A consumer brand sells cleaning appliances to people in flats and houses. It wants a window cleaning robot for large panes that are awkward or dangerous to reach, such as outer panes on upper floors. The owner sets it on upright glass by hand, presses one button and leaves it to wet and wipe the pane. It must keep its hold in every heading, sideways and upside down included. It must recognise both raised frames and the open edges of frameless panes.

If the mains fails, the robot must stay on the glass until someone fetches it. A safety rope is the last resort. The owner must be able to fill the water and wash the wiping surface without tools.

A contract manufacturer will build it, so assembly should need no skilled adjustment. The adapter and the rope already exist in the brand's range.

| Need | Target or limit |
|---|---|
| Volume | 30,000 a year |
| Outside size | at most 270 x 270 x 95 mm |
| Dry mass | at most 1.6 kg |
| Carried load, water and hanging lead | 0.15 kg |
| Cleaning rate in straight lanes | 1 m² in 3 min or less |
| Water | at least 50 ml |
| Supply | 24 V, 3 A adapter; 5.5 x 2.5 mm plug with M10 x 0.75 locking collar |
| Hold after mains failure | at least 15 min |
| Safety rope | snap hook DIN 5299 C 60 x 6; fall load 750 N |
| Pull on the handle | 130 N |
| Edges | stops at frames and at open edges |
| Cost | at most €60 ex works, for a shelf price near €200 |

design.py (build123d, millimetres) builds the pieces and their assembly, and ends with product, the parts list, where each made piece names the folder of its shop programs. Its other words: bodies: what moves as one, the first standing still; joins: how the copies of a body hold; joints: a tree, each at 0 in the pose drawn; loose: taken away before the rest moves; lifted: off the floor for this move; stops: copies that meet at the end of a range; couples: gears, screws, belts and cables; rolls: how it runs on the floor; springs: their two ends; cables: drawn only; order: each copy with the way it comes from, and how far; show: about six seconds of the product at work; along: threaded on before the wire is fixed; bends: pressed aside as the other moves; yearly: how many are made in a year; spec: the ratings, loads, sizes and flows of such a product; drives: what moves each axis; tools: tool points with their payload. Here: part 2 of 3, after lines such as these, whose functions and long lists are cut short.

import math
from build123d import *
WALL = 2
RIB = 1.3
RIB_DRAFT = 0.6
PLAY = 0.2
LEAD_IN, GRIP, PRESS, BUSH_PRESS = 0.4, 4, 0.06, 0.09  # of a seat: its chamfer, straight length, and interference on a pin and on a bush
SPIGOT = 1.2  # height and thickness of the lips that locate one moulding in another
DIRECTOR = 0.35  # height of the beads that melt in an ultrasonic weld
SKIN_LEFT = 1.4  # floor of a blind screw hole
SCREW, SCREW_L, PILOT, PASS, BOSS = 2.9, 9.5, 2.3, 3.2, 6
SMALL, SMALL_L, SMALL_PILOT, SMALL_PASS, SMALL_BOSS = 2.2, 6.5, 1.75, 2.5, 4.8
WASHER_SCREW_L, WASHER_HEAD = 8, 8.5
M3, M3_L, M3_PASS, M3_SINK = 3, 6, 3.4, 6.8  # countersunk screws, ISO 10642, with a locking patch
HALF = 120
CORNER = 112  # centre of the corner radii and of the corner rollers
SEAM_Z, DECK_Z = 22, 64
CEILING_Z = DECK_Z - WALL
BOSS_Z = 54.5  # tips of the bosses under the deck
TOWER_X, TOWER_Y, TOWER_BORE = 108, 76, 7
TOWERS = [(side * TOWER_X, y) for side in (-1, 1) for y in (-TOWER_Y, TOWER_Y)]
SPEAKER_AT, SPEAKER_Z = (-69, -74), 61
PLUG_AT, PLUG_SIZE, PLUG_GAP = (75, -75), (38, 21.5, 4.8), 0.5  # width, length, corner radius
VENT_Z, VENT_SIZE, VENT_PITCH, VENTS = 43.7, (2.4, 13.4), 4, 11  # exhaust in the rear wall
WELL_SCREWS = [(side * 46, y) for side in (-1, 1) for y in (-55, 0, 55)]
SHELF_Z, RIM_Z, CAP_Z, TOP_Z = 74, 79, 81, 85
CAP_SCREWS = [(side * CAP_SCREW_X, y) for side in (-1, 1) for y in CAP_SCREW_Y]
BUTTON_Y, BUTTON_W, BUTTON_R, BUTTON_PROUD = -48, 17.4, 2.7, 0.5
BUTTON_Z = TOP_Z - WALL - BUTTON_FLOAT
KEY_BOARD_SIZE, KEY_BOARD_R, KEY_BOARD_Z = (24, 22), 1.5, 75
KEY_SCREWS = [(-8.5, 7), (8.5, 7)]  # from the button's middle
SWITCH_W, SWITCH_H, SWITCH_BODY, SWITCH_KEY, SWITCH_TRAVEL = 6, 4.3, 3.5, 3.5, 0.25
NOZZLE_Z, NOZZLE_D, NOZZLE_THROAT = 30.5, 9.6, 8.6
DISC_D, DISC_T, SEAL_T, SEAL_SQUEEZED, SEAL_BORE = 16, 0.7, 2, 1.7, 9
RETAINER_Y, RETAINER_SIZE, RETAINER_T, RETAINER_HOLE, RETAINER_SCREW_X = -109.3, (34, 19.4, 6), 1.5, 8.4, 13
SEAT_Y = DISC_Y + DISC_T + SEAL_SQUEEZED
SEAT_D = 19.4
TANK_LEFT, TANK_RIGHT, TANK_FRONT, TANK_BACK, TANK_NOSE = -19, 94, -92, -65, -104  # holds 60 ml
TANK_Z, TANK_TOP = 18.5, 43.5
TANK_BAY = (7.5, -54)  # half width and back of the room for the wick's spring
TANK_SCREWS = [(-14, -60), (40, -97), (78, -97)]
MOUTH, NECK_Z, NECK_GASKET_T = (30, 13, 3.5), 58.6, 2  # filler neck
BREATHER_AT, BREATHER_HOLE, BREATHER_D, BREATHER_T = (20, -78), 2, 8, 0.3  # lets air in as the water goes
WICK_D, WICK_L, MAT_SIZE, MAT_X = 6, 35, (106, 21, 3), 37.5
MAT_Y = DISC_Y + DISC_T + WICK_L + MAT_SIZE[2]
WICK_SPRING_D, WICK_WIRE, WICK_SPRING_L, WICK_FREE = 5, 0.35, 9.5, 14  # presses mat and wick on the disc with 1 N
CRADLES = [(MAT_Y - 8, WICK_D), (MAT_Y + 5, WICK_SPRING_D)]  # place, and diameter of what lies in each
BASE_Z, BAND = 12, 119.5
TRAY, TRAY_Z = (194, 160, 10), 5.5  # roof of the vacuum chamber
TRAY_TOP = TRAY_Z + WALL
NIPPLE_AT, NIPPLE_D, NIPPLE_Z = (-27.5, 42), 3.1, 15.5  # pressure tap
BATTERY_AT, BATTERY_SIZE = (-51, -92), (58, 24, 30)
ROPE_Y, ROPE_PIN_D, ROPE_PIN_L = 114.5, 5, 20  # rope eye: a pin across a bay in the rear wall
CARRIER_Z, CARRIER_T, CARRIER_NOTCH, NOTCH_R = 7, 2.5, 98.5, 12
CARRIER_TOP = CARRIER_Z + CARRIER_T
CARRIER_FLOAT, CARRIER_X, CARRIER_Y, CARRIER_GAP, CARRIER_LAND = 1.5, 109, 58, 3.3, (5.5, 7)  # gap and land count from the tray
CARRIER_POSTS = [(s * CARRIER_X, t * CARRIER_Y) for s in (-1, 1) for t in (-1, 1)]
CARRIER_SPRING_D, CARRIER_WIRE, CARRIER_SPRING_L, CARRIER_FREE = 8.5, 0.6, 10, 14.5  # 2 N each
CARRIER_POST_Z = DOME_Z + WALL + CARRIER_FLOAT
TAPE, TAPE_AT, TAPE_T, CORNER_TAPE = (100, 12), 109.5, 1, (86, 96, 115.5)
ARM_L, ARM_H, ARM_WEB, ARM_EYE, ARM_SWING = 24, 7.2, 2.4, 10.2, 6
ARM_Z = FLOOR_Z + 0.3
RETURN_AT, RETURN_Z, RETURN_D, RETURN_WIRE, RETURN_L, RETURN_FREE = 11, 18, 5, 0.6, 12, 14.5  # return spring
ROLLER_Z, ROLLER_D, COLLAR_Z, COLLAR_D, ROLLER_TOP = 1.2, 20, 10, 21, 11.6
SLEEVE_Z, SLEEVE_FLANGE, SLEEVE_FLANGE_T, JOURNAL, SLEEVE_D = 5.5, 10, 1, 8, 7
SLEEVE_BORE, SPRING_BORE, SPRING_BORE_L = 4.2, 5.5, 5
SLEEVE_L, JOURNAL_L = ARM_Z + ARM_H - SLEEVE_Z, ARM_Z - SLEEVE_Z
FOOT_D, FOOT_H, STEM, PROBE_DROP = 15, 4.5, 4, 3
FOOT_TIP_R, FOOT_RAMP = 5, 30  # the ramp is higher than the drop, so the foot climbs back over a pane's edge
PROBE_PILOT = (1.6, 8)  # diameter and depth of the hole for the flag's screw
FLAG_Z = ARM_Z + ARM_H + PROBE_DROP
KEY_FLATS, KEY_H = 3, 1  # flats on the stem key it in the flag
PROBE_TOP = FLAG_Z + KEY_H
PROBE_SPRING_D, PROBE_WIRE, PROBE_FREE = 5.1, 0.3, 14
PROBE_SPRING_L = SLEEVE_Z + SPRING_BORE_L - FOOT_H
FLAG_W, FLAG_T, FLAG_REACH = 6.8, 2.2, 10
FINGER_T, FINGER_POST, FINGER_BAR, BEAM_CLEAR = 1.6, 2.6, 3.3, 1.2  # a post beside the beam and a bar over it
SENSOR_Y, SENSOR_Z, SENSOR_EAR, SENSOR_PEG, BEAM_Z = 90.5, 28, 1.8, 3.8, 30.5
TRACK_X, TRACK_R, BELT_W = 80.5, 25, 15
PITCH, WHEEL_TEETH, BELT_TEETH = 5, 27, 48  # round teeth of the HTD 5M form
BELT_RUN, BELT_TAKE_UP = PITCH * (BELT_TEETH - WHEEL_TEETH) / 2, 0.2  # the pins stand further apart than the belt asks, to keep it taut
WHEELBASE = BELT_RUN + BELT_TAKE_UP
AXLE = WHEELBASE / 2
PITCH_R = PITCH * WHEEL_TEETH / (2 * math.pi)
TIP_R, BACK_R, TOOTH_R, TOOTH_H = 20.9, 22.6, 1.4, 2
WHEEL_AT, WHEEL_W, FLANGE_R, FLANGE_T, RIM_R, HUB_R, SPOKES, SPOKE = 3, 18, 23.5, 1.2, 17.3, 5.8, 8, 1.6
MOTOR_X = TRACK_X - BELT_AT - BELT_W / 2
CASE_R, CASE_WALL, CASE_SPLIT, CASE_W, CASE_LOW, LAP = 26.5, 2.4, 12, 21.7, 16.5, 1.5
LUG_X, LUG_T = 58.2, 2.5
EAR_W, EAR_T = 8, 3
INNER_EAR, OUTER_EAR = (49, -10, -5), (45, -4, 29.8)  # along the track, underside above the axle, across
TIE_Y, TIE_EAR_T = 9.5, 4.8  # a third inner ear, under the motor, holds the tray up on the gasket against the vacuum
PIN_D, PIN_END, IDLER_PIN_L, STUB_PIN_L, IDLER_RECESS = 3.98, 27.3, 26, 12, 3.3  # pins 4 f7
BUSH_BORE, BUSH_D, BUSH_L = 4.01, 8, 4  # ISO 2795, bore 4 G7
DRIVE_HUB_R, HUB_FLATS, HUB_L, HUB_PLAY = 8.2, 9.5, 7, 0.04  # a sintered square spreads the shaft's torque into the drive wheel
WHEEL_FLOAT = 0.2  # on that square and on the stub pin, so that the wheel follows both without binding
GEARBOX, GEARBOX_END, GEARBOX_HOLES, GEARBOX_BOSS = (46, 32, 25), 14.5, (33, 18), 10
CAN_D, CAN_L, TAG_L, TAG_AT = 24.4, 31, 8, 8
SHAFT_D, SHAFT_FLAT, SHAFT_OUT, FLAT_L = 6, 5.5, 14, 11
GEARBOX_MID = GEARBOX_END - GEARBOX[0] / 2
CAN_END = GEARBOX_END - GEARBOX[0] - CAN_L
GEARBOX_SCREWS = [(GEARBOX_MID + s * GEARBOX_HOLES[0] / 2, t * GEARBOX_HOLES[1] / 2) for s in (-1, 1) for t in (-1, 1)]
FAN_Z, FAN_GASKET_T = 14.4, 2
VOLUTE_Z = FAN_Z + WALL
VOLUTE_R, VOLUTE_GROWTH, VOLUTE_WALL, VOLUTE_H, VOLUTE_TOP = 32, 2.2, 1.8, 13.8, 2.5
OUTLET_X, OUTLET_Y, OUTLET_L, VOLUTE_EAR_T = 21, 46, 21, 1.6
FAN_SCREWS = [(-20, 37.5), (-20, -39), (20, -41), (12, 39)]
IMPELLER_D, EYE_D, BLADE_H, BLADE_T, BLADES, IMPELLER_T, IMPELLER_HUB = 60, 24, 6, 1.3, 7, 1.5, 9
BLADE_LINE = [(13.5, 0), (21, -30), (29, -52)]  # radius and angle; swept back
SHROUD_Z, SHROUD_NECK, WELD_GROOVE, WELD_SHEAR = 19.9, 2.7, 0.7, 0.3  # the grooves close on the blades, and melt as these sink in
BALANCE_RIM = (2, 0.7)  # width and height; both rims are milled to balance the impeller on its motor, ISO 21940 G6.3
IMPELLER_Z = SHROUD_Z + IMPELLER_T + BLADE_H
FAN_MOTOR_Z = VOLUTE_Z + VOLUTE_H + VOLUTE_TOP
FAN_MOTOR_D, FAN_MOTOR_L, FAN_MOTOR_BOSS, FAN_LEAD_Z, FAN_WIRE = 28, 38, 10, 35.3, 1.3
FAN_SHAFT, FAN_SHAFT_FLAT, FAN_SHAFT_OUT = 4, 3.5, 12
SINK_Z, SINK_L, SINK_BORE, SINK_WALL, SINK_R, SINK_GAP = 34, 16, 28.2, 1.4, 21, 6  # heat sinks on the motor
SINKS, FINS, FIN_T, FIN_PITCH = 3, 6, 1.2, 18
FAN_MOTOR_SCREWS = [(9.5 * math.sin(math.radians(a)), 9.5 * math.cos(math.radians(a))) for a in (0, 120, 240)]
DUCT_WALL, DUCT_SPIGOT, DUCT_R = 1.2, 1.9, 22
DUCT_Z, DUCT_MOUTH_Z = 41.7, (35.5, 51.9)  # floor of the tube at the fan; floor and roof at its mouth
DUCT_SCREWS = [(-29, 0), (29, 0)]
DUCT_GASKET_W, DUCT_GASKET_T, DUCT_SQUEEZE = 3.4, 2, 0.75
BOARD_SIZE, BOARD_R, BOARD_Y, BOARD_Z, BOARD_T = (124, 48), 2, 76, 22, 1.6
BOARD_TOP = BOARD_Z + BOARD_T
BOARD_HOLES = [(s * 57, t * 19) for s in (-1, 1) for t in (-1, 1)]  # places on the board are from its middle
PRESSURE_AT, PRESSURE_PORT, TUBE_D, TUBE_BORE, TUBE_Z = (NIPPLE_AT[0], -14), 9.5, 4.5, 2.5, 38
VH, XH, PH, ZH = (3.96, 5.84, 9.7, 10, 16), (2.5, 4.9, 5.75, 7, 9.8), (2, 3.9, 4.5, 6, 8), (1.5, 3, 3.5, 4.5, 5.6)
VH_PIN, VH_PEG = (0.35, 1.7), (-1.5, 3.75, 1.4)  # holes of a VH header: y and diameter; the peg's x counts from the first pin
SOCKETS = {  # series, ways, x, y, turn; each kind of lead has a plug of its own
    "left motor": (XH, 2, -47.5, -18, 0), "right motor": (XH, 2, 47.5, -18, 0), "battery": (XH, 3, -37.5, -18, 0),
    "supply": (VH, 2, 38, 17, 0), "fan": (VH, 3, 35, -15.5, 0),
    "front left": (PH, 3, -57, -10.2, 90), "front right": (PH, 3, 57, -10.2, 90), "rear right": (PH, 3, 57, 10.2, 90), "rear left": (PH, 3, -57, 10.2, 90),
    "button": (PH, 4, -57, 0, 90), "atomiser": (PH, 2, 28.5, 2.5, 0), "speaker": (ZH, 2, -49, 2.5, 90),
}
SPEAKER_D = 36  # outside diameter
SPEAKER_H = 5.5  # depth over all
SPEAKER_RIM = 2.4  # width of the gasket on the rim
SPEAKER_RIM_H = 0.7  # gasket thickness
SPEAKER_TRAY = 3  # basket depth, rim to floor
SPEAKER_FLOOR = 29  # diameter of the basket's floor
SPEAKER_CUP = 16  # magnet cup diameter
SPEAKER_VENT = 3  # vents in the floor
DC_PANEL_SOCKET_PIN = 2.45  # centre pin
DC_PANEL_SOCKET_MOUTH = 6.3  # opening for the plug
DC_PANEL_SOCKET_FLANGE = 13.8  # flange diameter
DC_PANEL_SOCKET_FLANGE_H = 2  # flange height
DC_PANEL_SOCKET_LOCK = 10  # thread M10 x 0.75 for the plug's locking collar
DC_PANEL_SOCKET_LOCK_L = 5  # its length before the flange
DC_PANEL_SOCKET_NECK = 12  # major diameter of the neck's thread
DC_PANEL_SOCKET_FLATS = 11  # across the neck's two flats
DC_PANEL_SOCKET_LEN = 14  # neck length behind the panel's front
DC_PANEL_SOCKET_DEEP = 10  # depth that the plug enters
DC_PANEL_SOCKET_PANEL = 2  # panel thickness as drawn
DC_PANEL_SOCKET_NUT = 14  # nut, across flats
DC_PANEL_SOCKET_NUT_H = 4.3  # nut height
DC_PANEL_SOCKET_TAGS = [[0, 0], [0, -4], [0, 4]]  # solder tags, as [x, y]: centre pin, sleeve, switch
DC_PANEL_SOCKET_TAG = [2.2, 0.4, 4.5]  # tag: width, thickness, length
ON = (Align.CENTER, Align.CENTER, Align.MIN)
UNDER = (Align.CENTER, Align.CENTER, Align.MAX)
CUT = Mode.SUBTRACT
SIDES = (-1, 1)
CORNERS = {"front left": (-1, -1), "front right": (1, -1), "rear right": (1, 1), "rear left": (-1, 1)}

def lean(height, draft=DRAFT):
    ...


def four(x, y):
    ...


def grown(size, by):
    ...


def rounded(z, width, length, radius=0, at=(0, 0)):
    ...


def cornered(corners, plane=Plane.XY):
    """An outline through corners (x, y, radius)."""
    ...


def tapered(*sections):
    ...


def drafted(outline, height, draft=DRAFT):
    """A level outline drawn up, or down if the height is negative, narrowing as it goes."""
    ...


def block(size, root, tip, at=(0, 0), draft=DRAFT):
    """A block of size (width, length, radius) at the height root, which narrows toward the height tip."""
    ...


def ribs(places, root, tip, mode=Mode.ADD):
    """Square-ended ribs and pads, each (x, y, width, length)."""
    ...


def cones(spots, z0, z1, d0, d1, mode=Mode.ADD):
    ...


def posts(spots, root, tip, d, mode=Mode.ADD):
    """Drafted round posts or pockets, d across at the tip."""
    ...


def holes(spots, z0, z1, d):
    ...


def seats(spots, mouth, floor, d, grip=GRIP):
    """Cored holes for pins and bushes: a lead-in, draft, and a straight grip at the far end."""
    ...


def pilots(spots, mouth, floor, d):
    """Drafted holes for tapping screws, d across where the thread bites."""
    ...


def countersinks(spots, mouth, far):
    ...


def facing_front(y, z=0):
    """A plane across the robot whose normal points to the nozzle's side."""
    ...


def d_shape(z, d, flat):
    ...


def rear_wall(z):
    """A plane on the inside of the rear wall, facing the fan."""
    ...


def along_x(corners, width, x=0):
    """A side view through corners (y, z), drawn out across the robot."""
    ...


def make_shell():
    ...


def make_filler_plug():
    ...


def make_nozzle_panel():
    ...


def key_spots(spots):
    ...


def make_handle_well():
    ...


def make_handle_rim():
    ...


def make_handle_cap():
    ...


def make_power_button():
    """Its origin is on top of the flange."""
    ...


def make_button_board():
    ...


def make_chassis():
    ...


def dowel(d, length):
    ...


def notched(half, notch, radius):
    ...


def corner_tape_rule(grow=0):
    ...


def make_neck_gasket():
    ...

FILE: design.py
def make_pad_carrier():
    top = CARRIER_POST_Z - CARRIER_Z
    floor = top - WASHER_SCREW_L - 0.6
    with BuildPart() as carrier:
        extrude(cornered(notched(BAND, CARRIER_NOTCH, NOTCH_R)), CARRIER_T)
        extrude(rounded(CARRIER_T, *grown(TRAY, CARRIER_LAND[1])) - rounded(CARRIER_T, *grown(TRAY, CARRIER_LAND[0])), BASE_Z - CARRIER_TOP - CARRIER_FLOAT)  # upper stop
        add(block(grown(TRAY, CARRIER_GAP + 0.05), 0, CARRIER_T), mode=CUT)
        posts(CARRIER_POSTS, CARRIER_T, top, BOSS)  # their screws' heads are the lower stop
        chamfer(carrier.edges().group_by(Axis.Z)[-1], 0.3)
        pilots(CARRIER_POSTS, top, floor, PILOT)
        posts(CARRIER_POSTS, 0, floor - SKIN_LEFT, BOSS / 2, CUT)
        posts(TOWERS, 0, CARRIER_T, TOWER_BORE, CUT)  # the shell's screws are reached through these
        with BuildSketch():  # the hook tapes lie sunk, so that the pad seals on the frame
            with PolarLocations(TAPE_AT, 4):
                RectangleRounded(TAPE[1] + 2 * PLAY, TAPE[0] + 2 * PLAY, 1)
            with PolarLocations(0, 4):
                add(cornered(corner_tape_rule(PLAY)))
        extrude(amount=TAPE_T, mode=CUT)
    return carrier.part


# Corner units

def make_corner_arm():
    """Its origin is the foot of the pivot; it serves both hands."""
    mid = RETURN_Z - ARM_Z
    with BuildPart() as arm:
        for tip in (0, ARM_H):
            ribs([(ARM_L / 2, 0, ARM_L, ARM_WEB)], mid, tip)
            for x, d in ((0, BOSS + 3.4), (ARM_L, ARM_EYE)):
                cones([(x, 0)], mid, tip, d, d - 2 * lean(ARM_H / 2))
        with Locations((RETURN_AT, 0, mid)):  # spigots for the return spring
            Cylinder(RETURN_D / 2 - RETURN_WIRE - PLAY, ARM_WEB + 4, rotation=(90, 0, 0))
        prongs = [(ARM_L + side * (FLAG_W / 2 + 0.8), 0, 1.25, 2.8) for side in SIDES]  # guide the flag
        ribs(prongs, ARM_H, ARM_H + PROBE_DROP + FLAG_T + 1)
        seats([(0, 0)], 0, ARM_H, BOSS + 0.3, ARM_H)
        seats([(ARM_L, 0)], 0, ARM_H, SLEEVE_D - 0.08, ARM_H)
    return arm.part


def make_corner_sleeve():
    with BuildPart() as sleeve:
        with BuildSketch(Plane.XZ):
            with BuildLine():
                Polyline((SPRING_BORE / 2, 0), (SLEEVE_FLANGE / 2, 0), (SLEEVE_FLANGE / 2, SLEEVE_FLANGE_T), (JOURNAL / 2, SLEEVE_FLANGE_T), (JOURNAL / 2, JOURNAL_L),
                         (SLEEVE_D / 2, JOURNAL_L), (SLEEVE_D / 2, SLEEVE_L - LEAD_IN), (SLEEVE_D / 2 - LEAD_IN, SLEEVE_L), (SLEEVE_BORE / 2, SLEEVE_L),
                         (SLEEVE_BORE / 2, SPRING_BORE_L), (SPRING_BORE / 2, SPRING_BORE_L), close=True)
            make_face()
        revolve(axis=Axis.Z)
    return sleeve.part


def make_corner_roller():
    collar, top, hub = COLLAR_Z - ROLLER_Z, ROLLER_TOP - ROLLER_Z, SLEEVE_Z + SLEEVE_FLANGE_T + 0.1 - ROLLER_Z
    with BuildPart() as roller:
        cones([(0, 0)], collar, top, COLLAR_D, COLLAR_D)
        fillet(roller.edges().filter_by(GeomType.CIRCLE), 0.4)
        cones([(0, 0)], 0, collar, ROLLER_D - 0.4, ROLLER_D)
        fillet(roller.edges().group_by(Axis.Z)[0], 0.8)
        cones([(0, 0)], 0, collar, ROLLER_D - 3.2, ROLLER_D - 3.4, CUT)
        posts([(0, 0)], collar, hub, JOURNAL + 3)
        cones([(0, 0)], hub, top, JOURNAL + 0.4, JOURNAL + 0.25, CUT)
        cones([(0, 0)], hub, hub + 0.3, JOURNAL + 1, JOURNAL + 0.3, CUT)
    return roller.part


def make_corner_probe():
    with BuildPart() as probe:
        with BuildSketch(Plane.XZ):
            with BuildLine():
                tip = JernArc((0, 0), (1, 0), FOOT_TIP_R, FOOT_RAMP)
                ramp = PolarLine(tip @ 1, FOOT_D / 2 - (tip @ 1).X, FOOT_RAMP, length_mode=LengthMode.HORIZONTAL)
                Polyline(ramp @ 1, (FOOT_D / 2, FOOT_H - 0.1), (STEM / 2, FOOT_H), (STEM / 2, PROBE_TOP - 0.3), (STEM / 2 - 0.3, PROBE_TOP), (0, PROBE_TOP), (0, 0))
            make_face()
        revolve(axis=Axis.Z)
        with Locations(*[(0, side * (KEY_FLATS + STEM) / 2, FLAG_Z) for side in SIDES]):
            Box(STEM, STEM, KEY_H, align=ON, mode=CUT)
        holes([(0, 0)], PROBE_TOP, PROBE_TOP - PROBE_PILOT[1], PROBE_PILOT[0])
    return probe.part


def beam_room():
    """Side view of the corner under the flag's bar and before its post, through which the sensor's beam passes."""
    post, bar, far = BEAM_CLEAR - FLAG_REACH, BEAM_Z + BEAM_CLEAR - FLAG_Z, -2 * FLAG_REACH
    return along_x([(post + lean(bar), 0), (post, bar), (far, bar), (far, 0)], FLAG_W)


def make_probe_flag():
    """The beam is clear only on glass: the bar cuts it when the probe drops, the post when a frame pushes the arm in."""
    post, top = BEAM_CLEAR - FLAG_REACH, BEAM_Z + BEAM_CLEAR + FINGER_BAR - FLAG_Z
    length = FLAG_W / 2 - post - 0.5
    with BuildPart() as flag:
        ribs([(0, post, FINGER_T, 2 * FINGER_POST)], 0, top)
        add(beam_room(), mode=CUT)
        extrude(rounded(0, FLAG_W, length, 1.2, (0, (FLAG_W - length) / 2)), FLAG_T)
        with BuildSketch():
            Circle(STEM / 2 + 0.05)
            Rectangle(2 * STEM, KEY_FLATS + 0.1, mode=Mode.INTERSECT)
        extrude(amount=KEY_H, mode=CUT)
        holes([(0, 0)], 0, FLAG_T, 2.2)
    return flag.part


def coil(d, wire, length):
    with BuildPart() as spring:
        cones([(0, 0)], 0, length, d, d)
        holes([(0, 0)], 0, length, d - 2 * wire)
    return spring.part


def make_probe_spring():
    return coil(PROBE_SPRING_D, PROBE_WIRE, PROBE_SPRING_L)


def make_return_spring():
    return coil(RETURN_D, RETURN_WIRE, RETURN_L)


def make_carrier_spring():
    return coil(CARRIER_SPRING_D, CARRIER_WIRE, CARRIER_SPRING_L)


def make_wick_spring():
    return coil(WICK_SPRING_D, WICK_WIRE, WICK_SPRING_L)


def make_edge_sensor():
    """A slotted light barrier; its origin is under the screw hole."""
    beam = CORNER - FLAG_REACH - SENSOR_Y
    with BuildPart() as sensor:
        extrude(rounded(0, 7, 9, 2, (0, 1)), SENSOR_EAR)
        extrude(rounded(0, 10.2, 10, 0.5, (0, beam - 2.5)), 5)
        extrude(rounded(0, 5, 10, 0, (0, beam + 0.5)), 5, mode=CUT)
        holes([(0, 0)], 0, SENSOR_EAR, SMALL_PASS)
        cones([(0, SENSOR_PEG)], 0, -2, 1.6, 1.6)
        cones([(0, beam - 6)], 5, 6, 2.6, 2.6)  # the lead leaves here
    return sensor.part


# Track modules: x runs along the track, y up from the axles, z outward from the gearbox's face

def arch(z, radius):
    with BuildSketch(Plane.XY.offset(z)) as outline:
        SlotCenterToCenter(WHEELBASE, 2 * radius)
        Rectangle(WHEELBASE + 2 * radius, CASE_R + 2 * WALL, align=(Align.CENTER, Align.MAX))
    return outline.sketch


def lugs(root, tip):
    add([block((10, BOSS + 0.6, BOSS / 2 + 0.2), root, tip, (side * (LUG_X - 1.7), 0), RIB_DRAFT) for side in SIDES])


def ears(ear, root):
    along, under, across = ear
    tip = across + math.copysign(EAR_W / 2, across - root)
    for side in SIDES:
        tab = block((EAR_W + 0.2, EAR_T + 2 * lean(across - root, RIB_DRAFT), 0), root, tip, (side * along, under + EAR_T / 2), RIB_DRAFT)
        add(tab.fillet(EAR_W / 2 - 0.5, tab.edges().filter_by(Axis.Y).group_by(Axis.Z)[-1 if tip > root else 0]))
    with Locations(*[(side * along, under, across) for side in SIDES]):
        Cylinder(PASS / 2, 4 * EAR_T, rotation=(90, 0, 0), mode=CUT)


def tie_plane(hand):
    """On the sole, where the tray's screw enters its ear."""
    return Plane((hand * TIE_Y, -CASE_LOW, INNER_EAR[2]), z_dir=(0, 1, 0))


def tie_ear(hand):
    """Its lower half falls away with the cut of the sole."""
    tab = block((SMALL_BOSS + 0.4, 2 * TIE_EAR_T, 0), 0, INNER_EAR[2] - SMALL_BOSS / 2 - 0.1, (hand * TIE_Y, -CASE_LOW), RIB_DRAFT)
    return tab.fillet(SMALL_BOSS / 2 - 0.4, tab.edges().filter_by(Axis.Y).group_by(Axis.Z)[0])


def motor_screws(hand):
    return [(-hand * (AXLE + x), y) for x, y in GEARBOX_SCREWS]


def inner_case(hand):
    with BuildPart() as case:
        add(drafted(arch(CASE_SPLIT, CASE_R + WALL), -CASE_SPLIT))
        lugs(CASE_SPLIT, 0)
        add(tie_ear(hand))
        extrude(arch(CASE_SPLIT, CASE_R + 0.95), LAP)  # laps into the outer case
        add(drafted(arch(CASE_SPLIT + LAP, CASE_R), CASE_WALL - CASE_SPLIT - LAP), mode=CUT)
        split(bisect_by=Plane.XZ.offset(CASE_LOW), keep=Keep.BOTTOM)
        pilots([(side * LUG_X, 0) for side in SIDES], CASE_SPLIT, WALL, PILOT)
        holes([(-hand * AXLE, 0)], 0, CASE_WALL, GEARBOX_BOSS + 1)
        countersinks(motor_screws(hand), CASE_WALL, 0)
        boss = WHEEL_AT + IDLER_RECESS - 0.3
        posts([(hand * AXLE, 0)], CASE_WALL, boss, BUSH_D - 0.5)
        seats([(hand * AXLE, 0)], boss, PIN_END - IDLER_PIN_L, PIN_D - PRESS)
        ears(INNER_EAR, 0)
        with Locations(tie_plane(hand)):
            Cylinder(SMALL_PILOT / 2, TIE_EAR_T, align=ON, mode=CUT)
            Cone(SMALL_PILOT / 2 + LEAD_IN, SMALL_PILOT / 2, LEAD_IN, align=ON, mode=CUT)
    return case.part


def make_left_inner_case():
    return inner_case(-1)


def make_right_inner_case():
    return inner_case(1)


def make_outer_case():
    outside = CASE_W + WALL
    axles = [(side * AXLE, 0) for side in SIDES]
    with BuildPart() as case:
        add(drafted(arch(CASE_SPLIT, CASE_R + WALL), outside - CASE_SPLIT))
        lugs(CASE_SPLIT, CASE_SPLIT + LUG_T)
        add(drafted(arch(CASE_SPLIT, CASE_R), CASE_W - CASE_SPLIT), mode=CUT)
        extrude(arch(CASE_SPLIT, CASE_R + 1.05), LAP + 0.1, mode=CUT)
        split(bisect_by=Plane.XZ.offset(CASE_LOW), keep=Keep.BOTTOM)
        holes([(side * LUG_X, 0) for side in SIDES], CASE_SPLIT, CASE_SPLIT + LUG_T, PASS)
        posts(axles, outside, PIN_END + SKIN_LEFT, BUSH_D - 0.5)
        posts(axles, CASE_W, WHEEL_AT + WHEEL_W + 0.3, BUSH_D - 0.5)
        seats(axles, WHEEL_AT + WHEEL_W + 0.3, PIN_END, PIN_D - PRESS)
        ears(OUTER_EAR, outside)
    return case.part


def toothed_wheel(hub):
    """Rim, flange, spokes and a plain hub; a groove lies at +y."""
    slim = lean(WHEEL_W, RIB_DRAFT)
    with BuildPart() as wheel:
        cones([(0, 0)], FLANGE_T, WHEEL_W, 2 * TIP_R, 2 * (TIP_R - slim))
        chamfer(wheel.edges().group_by(Axis.Z)[-1], LEAD_IN)
        with BuildSketch(Plane.XY.offset(WHEEL_W), mode=Mode.PRIVATE) as groove:
            SlotOverall(2 * TOOTH_H + 0.7, 2 * TOOTH_R + 0.8)
        with PolarLocations(TIP_R, WHEEL_TEETH, start_angle=90):
            add(drafted(groove.sketch, FLANGE_T - WHEEL_W, RIB_DRAFT), mode=CUT)
        cones([(0, 0)], 0, FLANGE_T, 2 * FLANGE_R, 2 * FLANGE_R)
        cones([(0, 0)], 0, WHEEL_W, 2 * RIM_R, 2 * (RIM_R - slim), CUT)
        posts([(0, 0)], WHEEL_W, 0, 2 * hub - 2 * slim)
        with PolarLocations((RIM_R + hub) / 2, SPOKES):
            add(block((RIM_R - hub + 1.6, SPOKE + slim, 0), WHEEL_W - 1, 1, draft=RIB_DRAFT))
    return wheel.part


def hub_square(play=0):
    return rounded(0, HUB_FLATS + play, HUB_FLATS + play, 1)


def hub_room():
    return extrude(hub_square(), HUB_L, mode=Mode.PRIVATE)


def hub_bore():
    return extrude(d_shape(0, SHAFT_D + HUB_PLAY, SHAFT_FLAT + HUB_PLAY), HUB_L, mode=Mode.PRIVATE)  # for the 6 mm D shaft


def make_drive_hub():
    with BuildPart() as hub:
        add(hub_room())
        add(hub_bore(), mode=CUT)
    return hub.part


def make_drive_wheel():
    """It rests on the hub at one end and on the stub pin at the other, which halves the side load on the gearbox."""
    with BuildPart() as wheel:
        add(toothed_wheel(DRIVE_HUB_R))
        add(drafted(hub_square(WHEEL_FLOAT + 2 * lean(HUB_L, RIB_DRAFT)), HUB_L, RIB_DRAFT), mode=CUT)
        loft([hub_square(WHEEL_FLOAT + 3 * LEAD_IN), Pos(0, 0, 1.5 * LEAD_IN) * hub_square(WHEEL_FLOAT)], mode=CUT)
        posts([(0, 0)], HUB_L, WHEEL_W - BUSH_L + 1, HUB_FLATS - 1, CUT)
        seats([(0, 0)], WHEEL_W, WHEEL_W - BUSH_L, PIN_D + WHEEL_FLOAT)
    return wheel.part


def idler_recess():
    """Room for the inner case's boss, at the end without a flange."""
    with BuildPart() as recess:
        cones([(0, 0)], WHEEL_W, WHEEL_W - IDLER_RECESS, 2 * RIM_R - 3, 2 * HUB_R + 3)
    return recess.part


def make_idler_wheel():
    inner = WHEEL_W - IDLER_RECESS
    with BuildPart() as wheel:
        add(toothed_wheel(HUB_R))
        add(idler_recess(), mode=CUT)
        posts([(0, 0)], 0, WHEEL_W, PIN_D + 0.8, CUT)
        seats([(0, 0)], inner, inner - BUSH_L, BUSH_D - BUSH_PRESS)
        seats([(0, 0)], 0, BUSH_L, BUSH_D - BUSH_PRESS)
    return wheel.part


def belt_places(radius):
    """One place a tooth, at that radius from the wheels' axes, with y pointing outward."""
    places = []
    for k in range(BELT_TEETH // 2):
        run = k * PITCH
        turn = -math.degrees(max(run - BELT_RUN, 0) / PITCH_R)
        place = Location((min(run / BELT_RUN, 1) * WHEELBASE - AXLE, 0, 0), turn) * Pos(0, radius)
        places += [place, Rot(0, 0, 180) * place]
    return places


def make_belt_ring():
    """The toothed part of the bought belt, with its cords, as it lies on the wheels."""
    with BuildPart() as ring:
        with BuildSketch():
            SlotCenterToCenter(WHEELBASE, 2 * BACK_R)
            SlotCenterToCenter(WHEELBASE, 2 * TIP_R, mode=CUT)
            with Locations(*belt_places(TIP_R - TOOTH_H / 2 + 0.7)):
                SlotOverall(TOOTH_H + 1.4, 2 * TOOTH_R, rotation=90)
        extrude(amount=BELT_W)
    return ring.part


def make_belt_tread():
    with BuildPart() as tread:
        with BuildSketch():
            SlotCenterToCenter(WHEELBASE, 2 * TRACK_R)
            SlotCenterToCenter(WHEELBASE, 2 * BACK_R, mode=CUT)
        extrude(amount=BELT_W)
    return tread.part


def make_track_gearbox():
    with BuildPart() as gearbox:
        extrude(rounded(0, *GEARBOX[:2], 3, (GEARBOX_MID, 0)), -GEARBOX[2])
        cones([(0, 0)], 0, 0.8, GEARBOX_BOSS, GEARBOX_BOSS)
        holes([(0, 0)], 1, -GEARBOX[2], SHAFT_D + 0.1)
        holes(GEARBOX_SCREWS, 0, -5, M3)
    return gearbox.part


def make_track_motor():
    with BuildPart() as motor:
        with Locations(Location((CAN_END, 0, -GEARBOX[2] / 2), (0, 90, 0))):
            Cylinder(CAN_D / 2, CAN_L, align=ON)
            fillet(motor.faces().sort_by(Axis.X)[0].edges(), 1.5)
            Cylinder(4.9, 2.4, align=UNDER)  # rear bearing
    return motor.part


def make_track_motor_tags():
    with BuildPart() as tags:
        with Locations(*[(CAN_END - TAG_L / 2, side * TAG_AT, -GEARBOX[2] / 2) for side in SIDES]):
            Box(TAG_L, 0.5, 2.8)
            Cylinder(0.6, 3, rotation=(90, 0, 0), mode=CUT)
    return tags.part


def make_track_shaft():
    with BuildPart() as shaft:
        cones([(0, 0)], -GEARBOX[2], SHAFT_OUT, SHAFT_D, SHAFT_D)
        chamfer(shaft.edges().filter_by(GeomType.CIRCLE), LEAD_IN)
        with Locations((SHAFT_FLAT, 0, SHAFT_OUT)):
            Box(SHAFT_D, SHAFT_D, FLAT_L, align=UNDER, mode=CUT)
    return shaft.part


def make_wheel_bush():
    with BuildPart() as bush:
        cones([(0, 0)], 0, BUSH_L, BUSH_D, BUSH_D)
        holes([(0, 0)], 0, BUSH_L, BUSH_BORE)
        chamfer(bush.edges().filter_by(GeomType.CIRCLE), 0.2)
    return bush.part


def make_idler_pin():
    return dowel(PIN_D, IDLER_PIN_L)


def make_stub_pin():
    return dowel(PIN_D, STUB_PIN_L)


# Fan

def scroll(z, grow=0):
    """The volute's room: four arcs of growing radius, and a straight leg toward the rear."""
    step, radius, end = VOLUTE_GROWTH, VOLUTE_R + grow, OUTLET_Y - VOLUTE_WALL + grow
    tongue = math.degrees(math.acos((OUTLET_X - grow + step / 2) / radius))
    with BuildSketch(Plane.XY.offset(z)) as outline:
        with BuildLine():
            first = CenterArc((-step / 2, step / 2), radius, tongue, 90 - tongue)
            for k, centre in enumerate(four(step / 2, step / 2)[:3], 1):
                last = CenterArc(centre, radius + k * step, 90 * k, 90)
            Polyline(last @ 1, ((last @ 1).X, end), ((first @ 0).X, end), first @ 0)
        make_face()
        fillet(outline.vertices().sort_by_distance(first @ 0)[0], 1)
    return outline.sketch


def volute_room():
    return tapered(scroll(0), scroll(VOLUTE_H, -lean(VOLUTE_H)))


def fan_ears(z):
    with BuildSketch(Plane.XY.offset(z)) as outline:
        for spot in FAN_SCREWS:
            SlotCenterPoint(Vector(spot) * 0.9, spot, EAR_W)
    return outline.sketch


def make_fan_inlet():
    with BuildPart() as inlet:
        extrude(scroll(0, VOLUTE_WALL), WALL)
        extrude(fan_ears(0), WALL)
        extrude(scroll(WALL, -PLAY), SPIGOT)  # spigot for the volute
        extrude(scroll(WALL, -PLAY - SPIGOT), SPIGOT, mode=CUT)
        lip = SHROUD_Z - FAN_Z - 0.7  # reaches into the impeller's eye
        cones([(0, 0)], WALL, lip, EYE_D - 1, EYE_D - 1.2)
        cones([(0, 0)], 0, lip, EYE_D - 3.2, EYE_D - 3.4, CUT)
        cones([(0, 0)], 0, 1.2, EYE_D - 0.8, EYE_D - 3.3, CUT)
        holes(FAN_SCREWS, 0, WALL, PASS)
    return inlet.part


def volute_top(z, inset=0):
    return scroll(z, VOLUTE_WALL - lean(FAN_MOTOR_Z - VOLUTE_Z) - inset)


def volute_outlet():
    """The opening in the roof of the volute's leg."""
    inside = volute_top(VOLUTE_H, DUCT_WALL + PLAY + SPIGOT + 0.1)
    leg = inside & rounded(VOLUTE_H, VOLUTE_R, 2 * OUTLET_L, at=(OUTLET_X + VOLUTE_R / 2, OUTLET_Y))
    return drafted(Pos(0, 0, VOLUTE_TOP) * leg, -VOLUTE_TOP)

def make_fan_volute():
    top = FAN_MOTOR_Z - VOLUTE_Z
    with BuildPart() as volute:
        loft([scroll(0, VOLUTE_WALL), volute_top(top)], ruled=True)
        extrude(fan_ears(0), VOLUTE_EAR_T)
        extrude(volute_top(top, DUCT_WALL + PLAY) - volute_top(top, DUCT_WALL + PLAY + SPIGOT), DUCT_SPIGOT)  # spigot for the duct
        posts(DUCT_SCREWS, top, DUCT_Z - DUCT_WALL - VOLUTE_Z, SMALL_BOSS)
        pilots(DUCT_SCREWS, DUCT_Z - DUCT_WALL - VOLUTE_Z, top, SMALL_PILOT)
        add([volute_room(), volute_outlet()], mode=CUT)
        holes(FAN_SCREWS, 0, VOLUTE_EAR_T, PASS)
        seats([(0, 0)], top, VOLUTE_H, FAN_MOTOR_BOSS + 0.1)
        countersinks(FAN_MOTOR_SCREWS, VOLUTE_H, top)
    return volute.part


def duct_plan(z, wall):
    """The tube from above: round about the heat sinks, and widening toward the rear."""
    radius = DUCT_R + wall
    wide = radius + lean(HALF, RIB_DRAFT)
    with BuildSketch(Plane.XY.offset(z)) as outline:
        with BuildLine():
            CenterArc((0, 0), radius, 180, 180)
            Polyline((radius, 0), (wide, HALF), (-wide, HALF), (-radius, 0))
        make_face()
    return outline.sketch


def duct_side(wall):
    """The tube from the side: its floor falls toward the mouth, so that what drips in runs out again."""
    (low, high), front = DUCT_MOUTH_Z, -DUCT_R - 2 * DUCT_WALL
    rise = 0 if wall else lean(OUTLET_Y - front, RIB_DRAFT)
    floor = [(front, DUCT_Z + rise - wall), (OUTLET_Y, DUCT_Z - wall), (HALF - 3, low - wall)]
    return along_x(floor + [(HALF - 3, high + wall), (front, high + wall - lean(HALF - 3 - front, RIB_DRAFT))], 2 * VOLUTE_R)


def duct_room():
    return extrude(duct_plan(FAN_MOTOR_Z, 0), DECK_Z, mode=Mode.PRIVATE) & duct_side(0)


def make_fan_duct():
    under, low, high = DUCT_Z - DUCT_WALL, FAN_MOTOR_Z, DUCT_MOUTH_Z[1] + DUCT_WALL
    with BuildPart() as duct:
        loft([duct_plan(z, DUCT_WALL + 0.1 - lean(z - DUCT_Z, RIB_DRAFT)) for z in (low, DUCT_Z, high)], ruled=True)
        add(duct_side(DUCT_WALL), mode=Mode.INTERSECT)
        # the plenum on the volute, which leads the air into the fins from below
        loft([volute_top(low), volute_top(DUCT_Z, -lean(DUCT_Z - low))], ruled=True)
        loft([volute_top(low, DUCT_WALL), volute_top(under, DUCT_WALL + lean(under - low))], ruled=True, mode=CUT)
        ribs([(0, ROPE_Y - 1.5, 4, RIB)], DUCT_MOUTH_Z[0], BASE_Z + ROPE_PIN_L + PLAY)  # keeps the rope eye's pin in
        add(duct_room(), mode=CUT)
        split(bisect_by=rear_wall(VENT_Z).offset(DUCT_GASKET_T - DUCT_SQUEEZE))
        cones([(0, 0)], under, DUCT_Z + 1, 2 * SINK_R + 1.2, 2 * SINK_R + 0.8, CUT)
        cones([(0, 0)], high - 3, high, FAN_MOTOR_D + 0.3, FAN_MOTOR_D + 0.4, CUT)
        holes(DUCT_SCREWS, under, DUCT_Z, SMALL_PASS)
        ribs([(0, VOLUTE_R + 2, 3.4 * FAN_WIRE + 0.3, 6)], low, FAN_LEAD_Z + FAN_WIRE / 2 + 0.1, CUT)  # way for the motor's wires
    return duct.part


def blade(z, thickness):
    with BuildSketch(Plane.XY.offset(z)) as outline:
        SlotArc(Edge.make_three_point_arc(*[Vector(radius, 0).rotate(Axis.Z, angle) for radius, angle in BLADE_LINE]), thickness)
    return outline.sketch


def balance_rim(z):
    width, height = BALANCE_RIM
    with BuildPart() as rim:
        cones([(0, 0)], z, z + height, IMPELLER_D - 2, IMPELLER_D - 2)
        holes([(0, 0)], z, z + height, IMPELLER_D - 2 - 2 * width)
    return rim.part


def make_impeller():
    """Its origin is at the blades' roots."""
    depth = BLADE_H + WELD_GROOVE
    with BuildPart() as impeller:
        cones([(0, 0)], 0, IMPELLER_T, IMPELLER_D, IMPELLER_D)
        add(balance_rim(IMPELLER_T))
        cones([(0, 0)], 0, -2, IMPELLER_HUB + 3, IMPELLER_HUB)
        cones([(0, 0)], -2, FAN_MOTOR_Z - FAN_SHAFT_OUT - IMPELLER_Z, IMPELLER_HUB, IMPELLER_HUB - 1)
        with PolarLocations(0, BLADES):
            add(tapered(blade(0, BLADE_T), blade(-depth, BLADE_T - 2 * lean(depth, RIB_DRAFT))))
        extrude(d_shape(IMPELLER_T, FAN_SHAFT + 0.04, FAN_SHAFT_FLAT + 0.04), -FAN_SHAFT_OUT, mode=CUT)  # bonded on the D shaft
        cones([(0, 0)], IMPELLER_T, IMPELLER_T - LEAD_IN, FAN_SHAFT + 0.7, FAN_SHAFT - 0.1, CUT)
    return impeller.part


def make_impeller_shroud():
    with BuildPart() as shroud:
        cones([(0, 0)], 0, IMPELLER_T, IMPELLER_D, IMPELLER_D)
        cones([(0, 0)], 0, -SHROUD_NECK, EYE_D + 2.8, EYE_D + 2.6)
        cones([(0, 0)], IMPELLER_T, -SHROUD_NECK, EYE_D + 0.2, EYE_D, CUT)
        add(balance_rim(-BALANCE_RIM[1]))
        tip = BLADE_T - 2 * lean(BLADE_H + WELD_GROOVE, RIB_DRAFT)
        with PolarLocations(0, BLADES):  # shear joints
            add(tapered(blade(IMPELLER_T, BLADE_T), blade(IMPELLER_T - WELD_GROOVE, tip - WELD_SHEAR)), mode=CUT)
    return shroud.part


def make_fan_motor():
    with BuildPart() as motor:
        cones([(0, 0)], 0, FAN_MOTOR_L, FAN_MOTOR_D, FAN_MOTOR_D)
        chamfer(motor.edges().filter_by(GeomType.CIRCLE), 0.8)
        cones([(0, 0)], 0, -1.5, FAN_MOTOR_BOSS, FAN_MOTOR_BOSS)  # front bearing
        with Locations(facing_front(FAN_MOTOR_D / 2 + 1.5, FAN_LEAD_Z - FAN_MOTOR_Z)):
            Cylinder(2.5, 3, align=ON)  # grommet of the lead
        holes([(0, 0)], -1.5, FAN_MOTOR_L - 1, FAN_SHAFT + 0.1)
        holes(FAN_MOTOR_SCREWS, 0, 4.5, M3)
    return motor.part


def heat_sink_section():
    """One of three finned shells; the motor's lead leaves between two of them."""
    root = SINK_BORE / 2 + SINK_WALL
    with BuildSketch() as section:
        Circle(root)
        with PolarLocations((SINK_R + SINK_BORE / 2) / 2, FINS, (1 - FINS) * FIN_PITCH / 2, FINS * FIN_PITCH):
            SlotOverall(SINK_R - SINK_BORE / 2, FIN_T)
        fillet(section.vertices().filter_by(lambda corner: abs(Vector(corner).length - root) < 0.01), 0.6)
        Circle(SINK_BORE / 2, mode=CUT)
        for side in SIDES:
            split(bisect_by=Plane.YZ.rotated((0, 0, side * (90 - 180 / SINKS))).offset(SINK_GAP / 2))
    return section.sketch


def make_heat_sink():
    with BuildPart() as sink:
        extrude(heat_sink_section(), SINK_L)
    return sink.part


def make_fan_shaft():
    with BuildPart() as shaft:
        cones([(0, 0)], -FAN_SHAFT_OUT, FAN_MOTOR_L - 1.1, FAN_SHAFT, FAN_SHAFT)
        chamfer(shaft.edges().filter_by(GeomType.CIRCLE), LEAD_IN)
        with Locations((FAN_SHAFT_FLAT, 0, IMPELLER_Z + IMPELLER_T - FAN_MOTOR_Z)):
            Box(FAN_SHAFT, FAN_SHAFT, FAN_SHAFT_OUT, align=UNDER, mode=CUT)
    return shaft.part


# Tank and atomiser

def tank_outline(z, inset=0):
    left, right, front, back, nose = TANK_LEFT + inset, TANK_RIGHT - inset, TANK_FRONT + inset, TANK_BACK - inset, TANK_NOSE + inset
    r = 4 - inset
    half, end = TANK_BAY[0] - inset, TANK_BAY[1] - inset
    bay = [(half, back, 2 + inset), (half, end, r), (-half, end, r), (-half, back, 2 + inset)]
    return cornered([(left, nose, r), (-left, nose, r), (-left, front, 2 + inset), (right, front, r), (right, back, r), *bay, (left, back, r)], Plane.XY.offset(z))


def wick_hole():
    return Solid.make_cone(WICK_D / 2 + 0.05, WICK_D / 2 + 0.25, 10, facing_front(RETAINER_Y + 10, NOZZLE_Z))


def make_tank():
    rim = TANK_Z + WALL
    slim = lean(TANK_TOP - rim)
    with BuildPart() as tank:
        loft([tank_outline(rim), tank_outline(TANK_TOP, slim)], ruled=True)
        with Locations(facing_front(TANK_NOSE + 1, NOZZLE_Z)):  # the atomiser's seat and the retainer's bosses
            Cone(SEAT_D / 2 + 0.15, SEAT_D / 2, TANK_NOSE + 1 - RETAINER_Y, align=ON)
            with GridLocations(2 * RETAINER_SCREW_X, 0, 2, 1):
                Cone(SMALL_BOSS / 2 + 0.1, SMALL_BOSS / 2, TANK_NOSE + 1 - RETAINER_Y, align=ON)
        add(block(grown(MOUTH, 1.9), TANK_TOP, NECK_Z, PLUG_AT, RIB_DRAFT))
        loft([tank_outline(rim, WALL), tank_outline(TANK_TOP - WALL, WALL + slim)], ruled=True, mode=CUT)
        add(block(grown(MOUTH, lean(NECK_Z - TANK_TOP + WALL, RIB_DRAFT)), TANK_TOP - WALL, NECK_Z, PLUG_AT, RIB_DRAFT), mode=CUT)
        with Locations(facing_front(RETAINER_Y, NOZZLE_Z)):
            Cone(DISC_D / 2 + 0.3, DISC_D / 2 + 0.4, SEAT_Y - RETAINER_Y, align=UNDER, mode=CUT)
            with Locations((0, SEAT_D / 2 - 1)):
                Box(2.4, 3, 3, align=UNDER, mode=CUT)  # way for the atomiser's lead
            with GridLocations(2 * RETAINER_SCREW_X, 0, 2, 1):
                Cylinder(SMALL_PILOT / 2, SMALL_L - RETAINER_T + 0.6, align=UNDER, mode=CUT)
        add(wick_hole(), mode=CUT)
        for y, d in CRADLES:  # keep wick and spring in their cradles
            ribs([(0, y, RIB, 5)], TANK_TOP - WALL, NOZZLE_Z + d / 2 + 0.4)
        holes([BREATHER_AT], TANK_TOP - WALL, TANK_TOP, BREATHER_HOLE)
    return tank.part


def make_tank_floor():
    top = TANK_Z + WALL
    with BuildPart() as floor:
        extrude(tank_outline(TANK_Z), WALL)
        with BuildSketch(Plane.XY.offset(TANK_Z)):
            for x, y in TANK_SCREWS:
                SlotCenterPoint((x, y + math.copysign(3, TANK_BACK - 10 - y)), (x, y), EAR_W - 1)
        extrude(amount=WALL)
        extrude(tank_outline(top, WALL + 0.1), SPIGOT)  # locates the tank, and hides the weld's flash
        extrude(tank_outline(top, WALL + 0.1 + SPIGOT), SPIGOT, mode=CUT)
        bead = [tapered(tank_outline(top, WALL / 2 + side * DIRECTOR), tank_outline(top + DIRECTOR, WALL / 2 + side * 0.05)) for side in SIDES]
        add(bead[0] - bead[1])  # energy director, drawn before it melts
        ribs([(MAT_X + x, MAT_Y - MAT_SIZE[2] - 2.7, RIB + 0.2, 5) for x in (-10, 15, 45)], top, top + 12)  # keep the mat upright
        for y, d in CRADLES:
            ribs([(0, y, d + 3.4, RIB + 0.2)], top, NOZZLE_Z + d / 2)
            ribs([(0, y, d + 0.5, 3)], NOZZLE_Z + d / 2, NOZZLE_Z - d / 2 - 0.1, CUT)
        ribs([(0, MAT_Y + WICK_SPRING_L + 0.65, WICK_SPRING_D + 2, RIB + 0.2)], top, NOZZLE_Z + WICK_SPRING_D / 2 + 1)  # seat of the spring
        holes(TANK_SCREWS, TANK_Z, top, SMALL_PASS)
    return floor.part


def make_atomiser_retainer():
    with BuildPart() as retainer:
        extrude(rounded(0, *RETAINER_SIZE), RETAINER_T)
        holes([(0, 0)], 0, RETAINER_T, RETAINER_HOLE)
        holes([(side * RETAINER_SCREW_X, 0) for side in SIDES], 0, RETAINER_T, SMALL_PASS)
    return retainer.part


def make_atomiser():
    with BuildPart() as disc:
        cones([(0, 0)], -DISC_T, 0, DISC_D, DISC_D)
        cones([(0, 0)], 0, 0.4, 4, 2)  # the perforated dome
    return disc.part


def make_wick():
    with BuildPart() as wick:
        cones([(0, 0)], 0, WICK_L, WICK_D, WICK_D)
    return wick.part


def make_breather():
    with BuildPart() as patch:
        cones([(0, 0)], 0, BREATHER_T, BREATHER_D, BREATHER_D)
    return patch.part


# Electrics

def pin_shifts(name):
    series, ways = SOCKETS[name][:2]
    return [series[0] * (k - (ways - 1) / 2) for k in range(ways)]


def make_main_board():
    with BuildPart() as board:
        extrude(rounded(0, *BOARD_SIZE, BOARD_R), BOARD_T)
        holes(BOARD_HOLES, 0, BOARD_T, PASS)
        for name in ("supply", "fan"):
            x, y = SOCKETS[name][2:4]
            holes([(x + shift, y + VH_PIN[0]) for shift in pin_shifts(name)], 0, BOARD_T, VH_PIN[1])
            holes([(x + pin_shifts(name)[0] + VH_PEG[0], y + VH_PEG[1])], 0, BOARD_T, VH_PEG[2])
    return board.part


def plug_body(series, ways, tight=0):
    """The part of a plug that enters its socket, with two key ribs."""
    pitch, ends, depth = series[:3]
    width = pitch * (ways - 1) + ends - 1.6
    with BuildSketch(Plane.XY.offset(2)) as outline:
        Rectangle(width - tight, depth - 1.6 - tight)
        with Locations(*[(side * (width / 2 - 1.2), depth / 2 - 0.7) for side in SIDES]):
            Rectangle(0.8, 0.6)
    return outline.sketch


def socket(series, ways):
    pitch, ends, depth, height, _ = series
    with BuildPart() as header:
        Box(pitch * (ways - 1) + ends, depth, height, align=ON)
        extrude(plug_body(series, ways, 0.06), height, mode=CUT)
    return header.part


def plug(series, ways):
    pitch, ends, depth, _, top = series
    with BuildPart() as housing:
        extrude(plug_body(series, ways), top - 2)
        extrude(rounded(top, pitch * (ways - 1) + ends, depth - 0.6), -1)  # finger grip
    return housing.part


def make_two_way_socket():
    return socket(XH, 2)


def make_two_way_plug():
    return plug(XH, 2)


def make_three_way_socket():
    return socket(XH, 3)


def make_three_way_plug():
    return plug(XH, 3)


def make_four_way_socket():
    return socket(PH, 4)


def make_four_way_plug():
    return plug(PH, 4)


def make_sensor_socket():
    return socket(PH, 3)


def make_sensor_plug():
    return plug(PH, 3)


def make_atomiser_socket():
    return socket(PH, 2)


def make_atomiser_plug():
    return plug(PH, 2)


def make_speaker_socket():
    return socket(ZH, 2)


def make_speaker_plug():
    return plug(ZH, 2)


def make_supply_header():
    return socket(VH, 2)


def make_supply_plug():
    return plug(VH, 2)


def make_fan_header():
    return socket(VH, 3)


def make_fan_plug():
    return plug(VH, 3)


def make_pressure_sensor():
    with BuildPart() as sensor:
        Box(7, 7, 3.5, align=ON)
        cones([(0, 0)], 3.5, PRESSURE_PORT, NIPPLE_D, NIPPLE_D - 0.1)
        holes([(0, 0)], 3.5, PRESSURE_PORT, 1)
    return sensor.part


def make_pressure_tube():
    """Its origin is on the glass under the nipple."""
    span = BOARD_Y + PRESSURE_AT[1] - NIPPLE_AT[1]
    with BuildPart() as tube:
        with BuildLine(Plane.YZ) as path:
            Line((0, TRAY_TOP + 2), (0, TUBE_Z))
            CenterArc((span / 2, TUBE_Z), span / 2, 0, 180)
            Line((span, TUBE_Z), (span, BOARD_TOP + 4))
        with BuildSketch(Plane.XY.offset(TRAY_TOP + 2)):
            Circle(TUBE_D / 2)
            Circle(TUBE_BORE / 2, mode=CUT)
        sweep(path=path.wire())
    return tube.part


def make_battery():
    with BuildPart() as pack:
        Box(*BATTERY_SIZE, align=ON)
        fillet(pack.edges(), 2)
    return pack.part


def make_speaker_basket():
    a, b, g = SPEAKER_D / 2 - SPEAKER_RIM - 0.8, SPEAKER_FLOOR / 2, -SPEAKER_RIM_H
    with BuildPart() as basket:
        with BuildSketch(Plane.XZ):  # 0.5 mm sheet, pressed to a tray with a flat rim
            with BuildLine():
                Polyline((0, -SPEAKER_TRAY), (b, -SPEAKER_TRAY), (a, g), (SPEAKER_D / 2, g), (SPEAKER_D / 2, g - 0.5), (a + 0.5, g - 0.5), (b + 0.4, -SPEAKER_TRAY - 0.5), (0, -SPEAKER_TRAY - 0.5), close=True)
            make_face()
        revolve(axis=Axis.Z)
        with PolarLocations((SPEAKER_CUP + SPEAKER_FLOOR) / 4, 6):
            Cylinder(SPEAKER_VENT / 2, 100, mode=Mode.SUBTRACT)
        with Locations((0, 0, -SPEAKER_H)):
            Cylinder(SPEAKER_CUP / 2, SPEAKER_H - SPEAKER_TRAY, align=(Align.CENTER, Align.CENTER, Align.MIN))  # the magnet in its cup
        fillet(basket.edges().group_by(Axis.Z)[0], 0.5)
    return basket.part


def make_speaker_cone():
    a, g, c = SPEAKER_D / 2 - SPEAKER_RIM, -SPEAKER_RIM_H, SPEAKER_CUP * 0.36
    roll, low = 0.07 * SPEAKER_D, -SPEAKER_TRAY + 0.6
    with BuildPart() as cone:
        with BuildSketch(Plane.XZ):  # rim, roll, cone and dome: one curve drawn twice, 0.25 mm apart
            with BuildLine():
                for up in (0, 0.25):
                    Line((a - 0.02, g + up), (a - 0.8, g + up))
                    ThreePointArc((a - 0.8, g + up), (a - 0.8 - roll / 2, g + up + 0.1 * roll), (a - 0.8 - roll, g + up))
                    Line((a - 0.8 - roll, g + up), (c, low + up))
                    ThreePointArc((c, low + up), (c / 2, low + up + 0.19 * c), (0, low + up + 0.25 * c))
                Line((a - 0.02, g), (a - 0.02, g + 0.25))
                Line((0, low + 0.25 * c), (0, low + 0.25 * c + 0.25))
            make_face()
        revolve(axis=Axis.Z)
    return cone.part


def make_speaker_gasket():
    with BuildPart() as gasket:
        Cylinder(SPEAKER_D / 2, SPEAKER_RIM_H, align=(Align.CENTER, Align.CENTER, Align.MAX))
        Cylinder(SPEAKER_D / 2 - SPEAKER_RIM, SPEAKER_RIM_H, align=(Align.CENTER, Align.CENTER, Align.MAX), mode=Mode.SUBTRACT)
    return gasket.part


def make_speaker_terminals():
    wide = (SPEAKER_FLOOR - SPEAKER_CUP) / 2 - 0.6
    with BuildPart() as terminals:
        with Locations((0, -(SPEAKER_FLOOR + SPEAKER_CUP) / 4, -SPEAKER_TRAY - 0.5)):
            Box(SPEAKER_CUP * 0.38, wide, 0.6, align=(Align.CENTER, Align.CENTER, Align.MAX))
        with Locations((-SPEAKER_CUP * 0.1, -(SPEAKER_FLOOR + SPEAKER_CUP) / 4, -SPEAKER_TRAY - 1.1), (SPEAKER_CUP * 0.1, -(SPEAKER_FLOOR + SPEAKER_CUP) / 4, -SPEAKER_TRAY - 1.1)):
            Cylinder(min(wide, SPEAKER_CUP * 0.2) * 0.4, 0.2, align=(Align.CENTER, Align.CENTER, Align.MAX))  # solder
    return terminals.part


def make_dc_panel_socket_body():
    with BuildPart() as body:
        Cylinder(DC_PANEL_SOCKET_NECK / 2, DC_PANEL_SOCKET_LEN, align=(Align.CENTER, Align.CENTER, Align.MAX))
        Box(DC_PANEL_SOCKET_NECK, DC_PANEL_SOCKET_FLATS, 2 * DC_PANEL_SOCKET_LEN, mode=Mode.INTERSECT)  # two flats keep it from turning
        Cylinder(DC_PANEL_SOCKET_FLANGE / 2, DC_PANEL_SOCKET_FLANGE_H, align=(Align.CENTER, Align.CENTER, Align.MIN))
        chamfer(body.edges().group_by(Axis.Z)[-1], 0.5)
        with Locations((0, 0, DC_PANEL_SOCKET_FLANGE_H + DC_PANEL_SOCKET_LOCK_L)):
            Cylinder(DC_PANEL_SOCKET_LOCK / 2, DC_PANEL_SOCKET_LOCK_L, align=UNDER)  # the plug's collar screws on here
            Cylinder(DC_PANEL_SOCKET_MOUTH / 2, DC_PANEL_SOCKET_DEEP, align=(Align.CENTER, Align.CENTER, Align.MAX), mode=Mode.SUBTRACT)
    return body.part


def make_dc_panel_socket_metal():
    wide, thick, long = DC_PANEL_SOCKET_TAG
    with BuildPart() as metal:
        with Locations((0, 0, DC_PANEL_SOCKET_FLANGE_H + DC_PANEL_SOCKET_LOCK_L - DC_PANEL_SOCKET_DEEP)):
            Cylinder(DC_PANEL_SOCKET_PIN / 2, DC_PANEL_SOCKET_DEEP - 1, align=(Align.CENTER, Align.CENTER, Align.MIN))
        fillet(metal.edges().group_by(Axis.Z)[-1], 0.3 * DC_PANEL_SOCKET_PIN)
        for x, y in DC_PANEL_SOCKET_TAGS:
            with Locations((x, y, -DC_PANEL_SOCKET_LEN - long / 2)):
                Box(wide, thick, long)
            with Locations(Location((x, y, -DC_PANEL_SOCKET_LEN - 0.65 * long), (90, 0, 0))):
                Cylinder(0.28 * wide, 2, mode=Mode.SUBTRACT)  # wire eye
    return metal.part


def make_dc_panel_socket_nut():
    with BuildPart() as nut:
        with BuildSketch(Plane.XY.offset(-DC_PANEL_SOCKET_PANEL)):
            RegularPolygon(DC_PANEL_SOCKET_NUT / 2, 6, major_radius=False, rotation=30)
            Circle(DC_PANEL_SOCKET_NECK / 2 + 0.02, mode=Mode.SUBTRACT)
        extrude(amount=-DC_PANEL_SOCKET_NUT_H)
    return nut.part


def make_button_switch():
    with BuildPart() as switch:
        Box(SWITCH_W, SWITCH_W, SWITCH_BODY, align=ON)
        with Locations(*four(SWITCH_W / 2 + 0.7, 2.25)):
            Box(1.6, 0.7, 0.3, align=ON)
        holes([(0, 0)], SWITCH_BODY, SWITCH_BODY - 0.8 - SWITCH_TRAVEL, SWITCH_KEY + 0.2)
    return switch.part


def make_switch_key():
    with BuildPart() as key:
        cones([(0, 0)], SWITCH_BODY - 0.8, SWITCH_H, SWITCH_KEY, SWITCH_KEY)
    return key.part


# Screws

def tapping_screw(d, length, washer=0):
    head, height, lift = 1.9 * d, 0.83 * d, 0.8 if washer else 0
    with BuildPart() as screw:
        cones([(0, 0)], 0, lift + height, head, head)
        fillet(screw.edges().group_by(Axis.Z)[-1], 0.4 * height)
        if washer:
            cones([(0, 0)], 0, lift, washer, washer)
        cones([(0, 0)], 0, 0.8 * d - length, d, d)
        cones([(0, 0)], 0.8 * d - length, -length, d, 0.2 * d)
        with Locations((0, 0, lift + height)), PolarLocations(0, 2, angular_range=180):
            Box(d, 0.2 * d, 0.6 * height, align=UNDER, mode=CUT)
    return screw.part


def make_case_screw():
    return tapping_screw(SCREW, SCREW_L)


def make_small_screw():
    return tapping_screw(SMALL, SMALL_L)


def make_flag_screw():
    return tapping_screw(2, 6)


def make_washer_screw():
    return tapping_screw(SCREW, WASHER_SCREW_L, WASHER_HEAD)


def make_motor_screw():
    with BuildPart() as screw:
        cones([(0, 0)], 0, -1.86, 2.24 * M3, M3)
        cones([(0, 0)], -1.86, -M3_L, M3, M3)
        with BuildSketch():
            RegularPolygon(1, 6, major_radius=False)
        extrude(amount=-1.3, mode=CUT)
    return screw.part


# Places

def upright(spots, z):
    return [Pos(x, y, z) for x, y in spots]


def from_below(spots, z):
    return [Location((x, y, z), (180, 0, 0)) for x, y in spots]


def copies(piece, places):
    return [place * piece for place in places]


def in_modules(spots, z, turn=0):
    """Places in the left and then the right track module; spots(hand) gives x and y."""
    return [MODULES[hand] * Location((x, y, z), turn) for hand in SIDES for x, y in spots(hand)]


def at_corners(x, y, z, turned):
    return [Location((s * x, t * y, z), 180 * turned(s, t)) for s, t in CORNERS.values()]


def at_sockets(series, ways):
    return [Location((x, BOARD_Y + y, BOARD_TOP), turn) for kind, count, x, y, turn in SOCKETS.values() if (kind, count) == (series, ways)]


MODULES = {hand: Plane((hand * MOTOR_X, 0, TRACK_R), x_dir=(0, hand, 0), z_dir=(hand, 0, 0)).location for hand in SIDES}
DRIVE_AXLES = [MODULES[hand] * Location((-hand * AXLE, 0, 0), 90 + 90 * hand) for hand in SIDES]  # both at the front
IDLER_AXLES = [MODULES[hand] * Location((hand * AXLE, 0, 0), 90 + 90 * hand) for hand in SIDES]
DRIVE_WHEELS = [MODULES[hand] * Location((-hand * AXLE, 0, WHEEL_AT), 90 - 90 * hand) for hand in SIDES]
IDLER_WHEELS = [axle * Location((0, 0, WHEEL_AT + WHEEL_W), (0, 180, 0)) for axle in IDLER_AXLES]  # flange outboard, the drive wheel's inboard
SPEAKER_PLACE = Location((*SPEAKER_AT, SPEAKER_Z), 90)
SPEAKER_TAG_X, SPEAKER_TAG_Z = SPEAKER_AT[0] + (SPEAKER_FLOOR + SPEAKER_CUP) / 4, SPEAKER_Z - SPEAKER_TRAY - 1.3
RETURN_Y = CORNER - ARM_WEB / 2
KEY_TOP = KEY_BOARD_Z + BOARD_T

if __name__ == "__main__":
    case_screw, small_screw, washer_screw, motor_screw = make_case_screw(), make_small_screw(), make_washer_screw(), make_motor_screw()
    assembly = Compound(children=[
        make_chassis(),  # Chassis-1
        make_shell(),  # Shell-1
        *copies(case_screw, from_below(TOWERS, BOSS_Z - WALL)),  # Shell screw
        Pos(*PLUG_AT, CEILING_Z) * make_filler_plug(),  # Filler plug-1
        Pos(*PLUG_AT, CEILING_Z - WALL - NECK_GASKET_T) * make_neck_gasket(),  # Neck gasket-1
        make_nozzle_panel(),  # Nozzle panel-1
        make_handle_well(),  # Handle well-1
        *copies(case_screw, from_below(WELL_SCREWS, BOSS_Z - WALL)),  # Well screw
        make_handle_rim(),  # Handle rim-1
        make_handle_cap(),  # Handle cap-1
        *copies(case_screw, from_below(CAP_SCREWS, SHELF_Z - WALL)),  # Cap screw
        Pos(0, BUTTON_Y, BUTTON_Z) * make_power_button(),  # Power button-1
        Pos(0, BUTTON_Y, KEY_BOARD_Z) * make_button_board(),  # Button board-1
        Pos(0, BUTTON_Y, KEY_TOP) * make_button_switch(),  # Button switch-1
        Pos(0, BUTTON_Y, KEY_TOP) * make_switch_key(),  # Switch key-1
        *copies(small_screw, upright(key_spots(KEY_SCREWS), KEY_TOP)),  # Button board screw
        SPEAKER_PLACE * make_speaker_basket(),  # Speaker basket-1
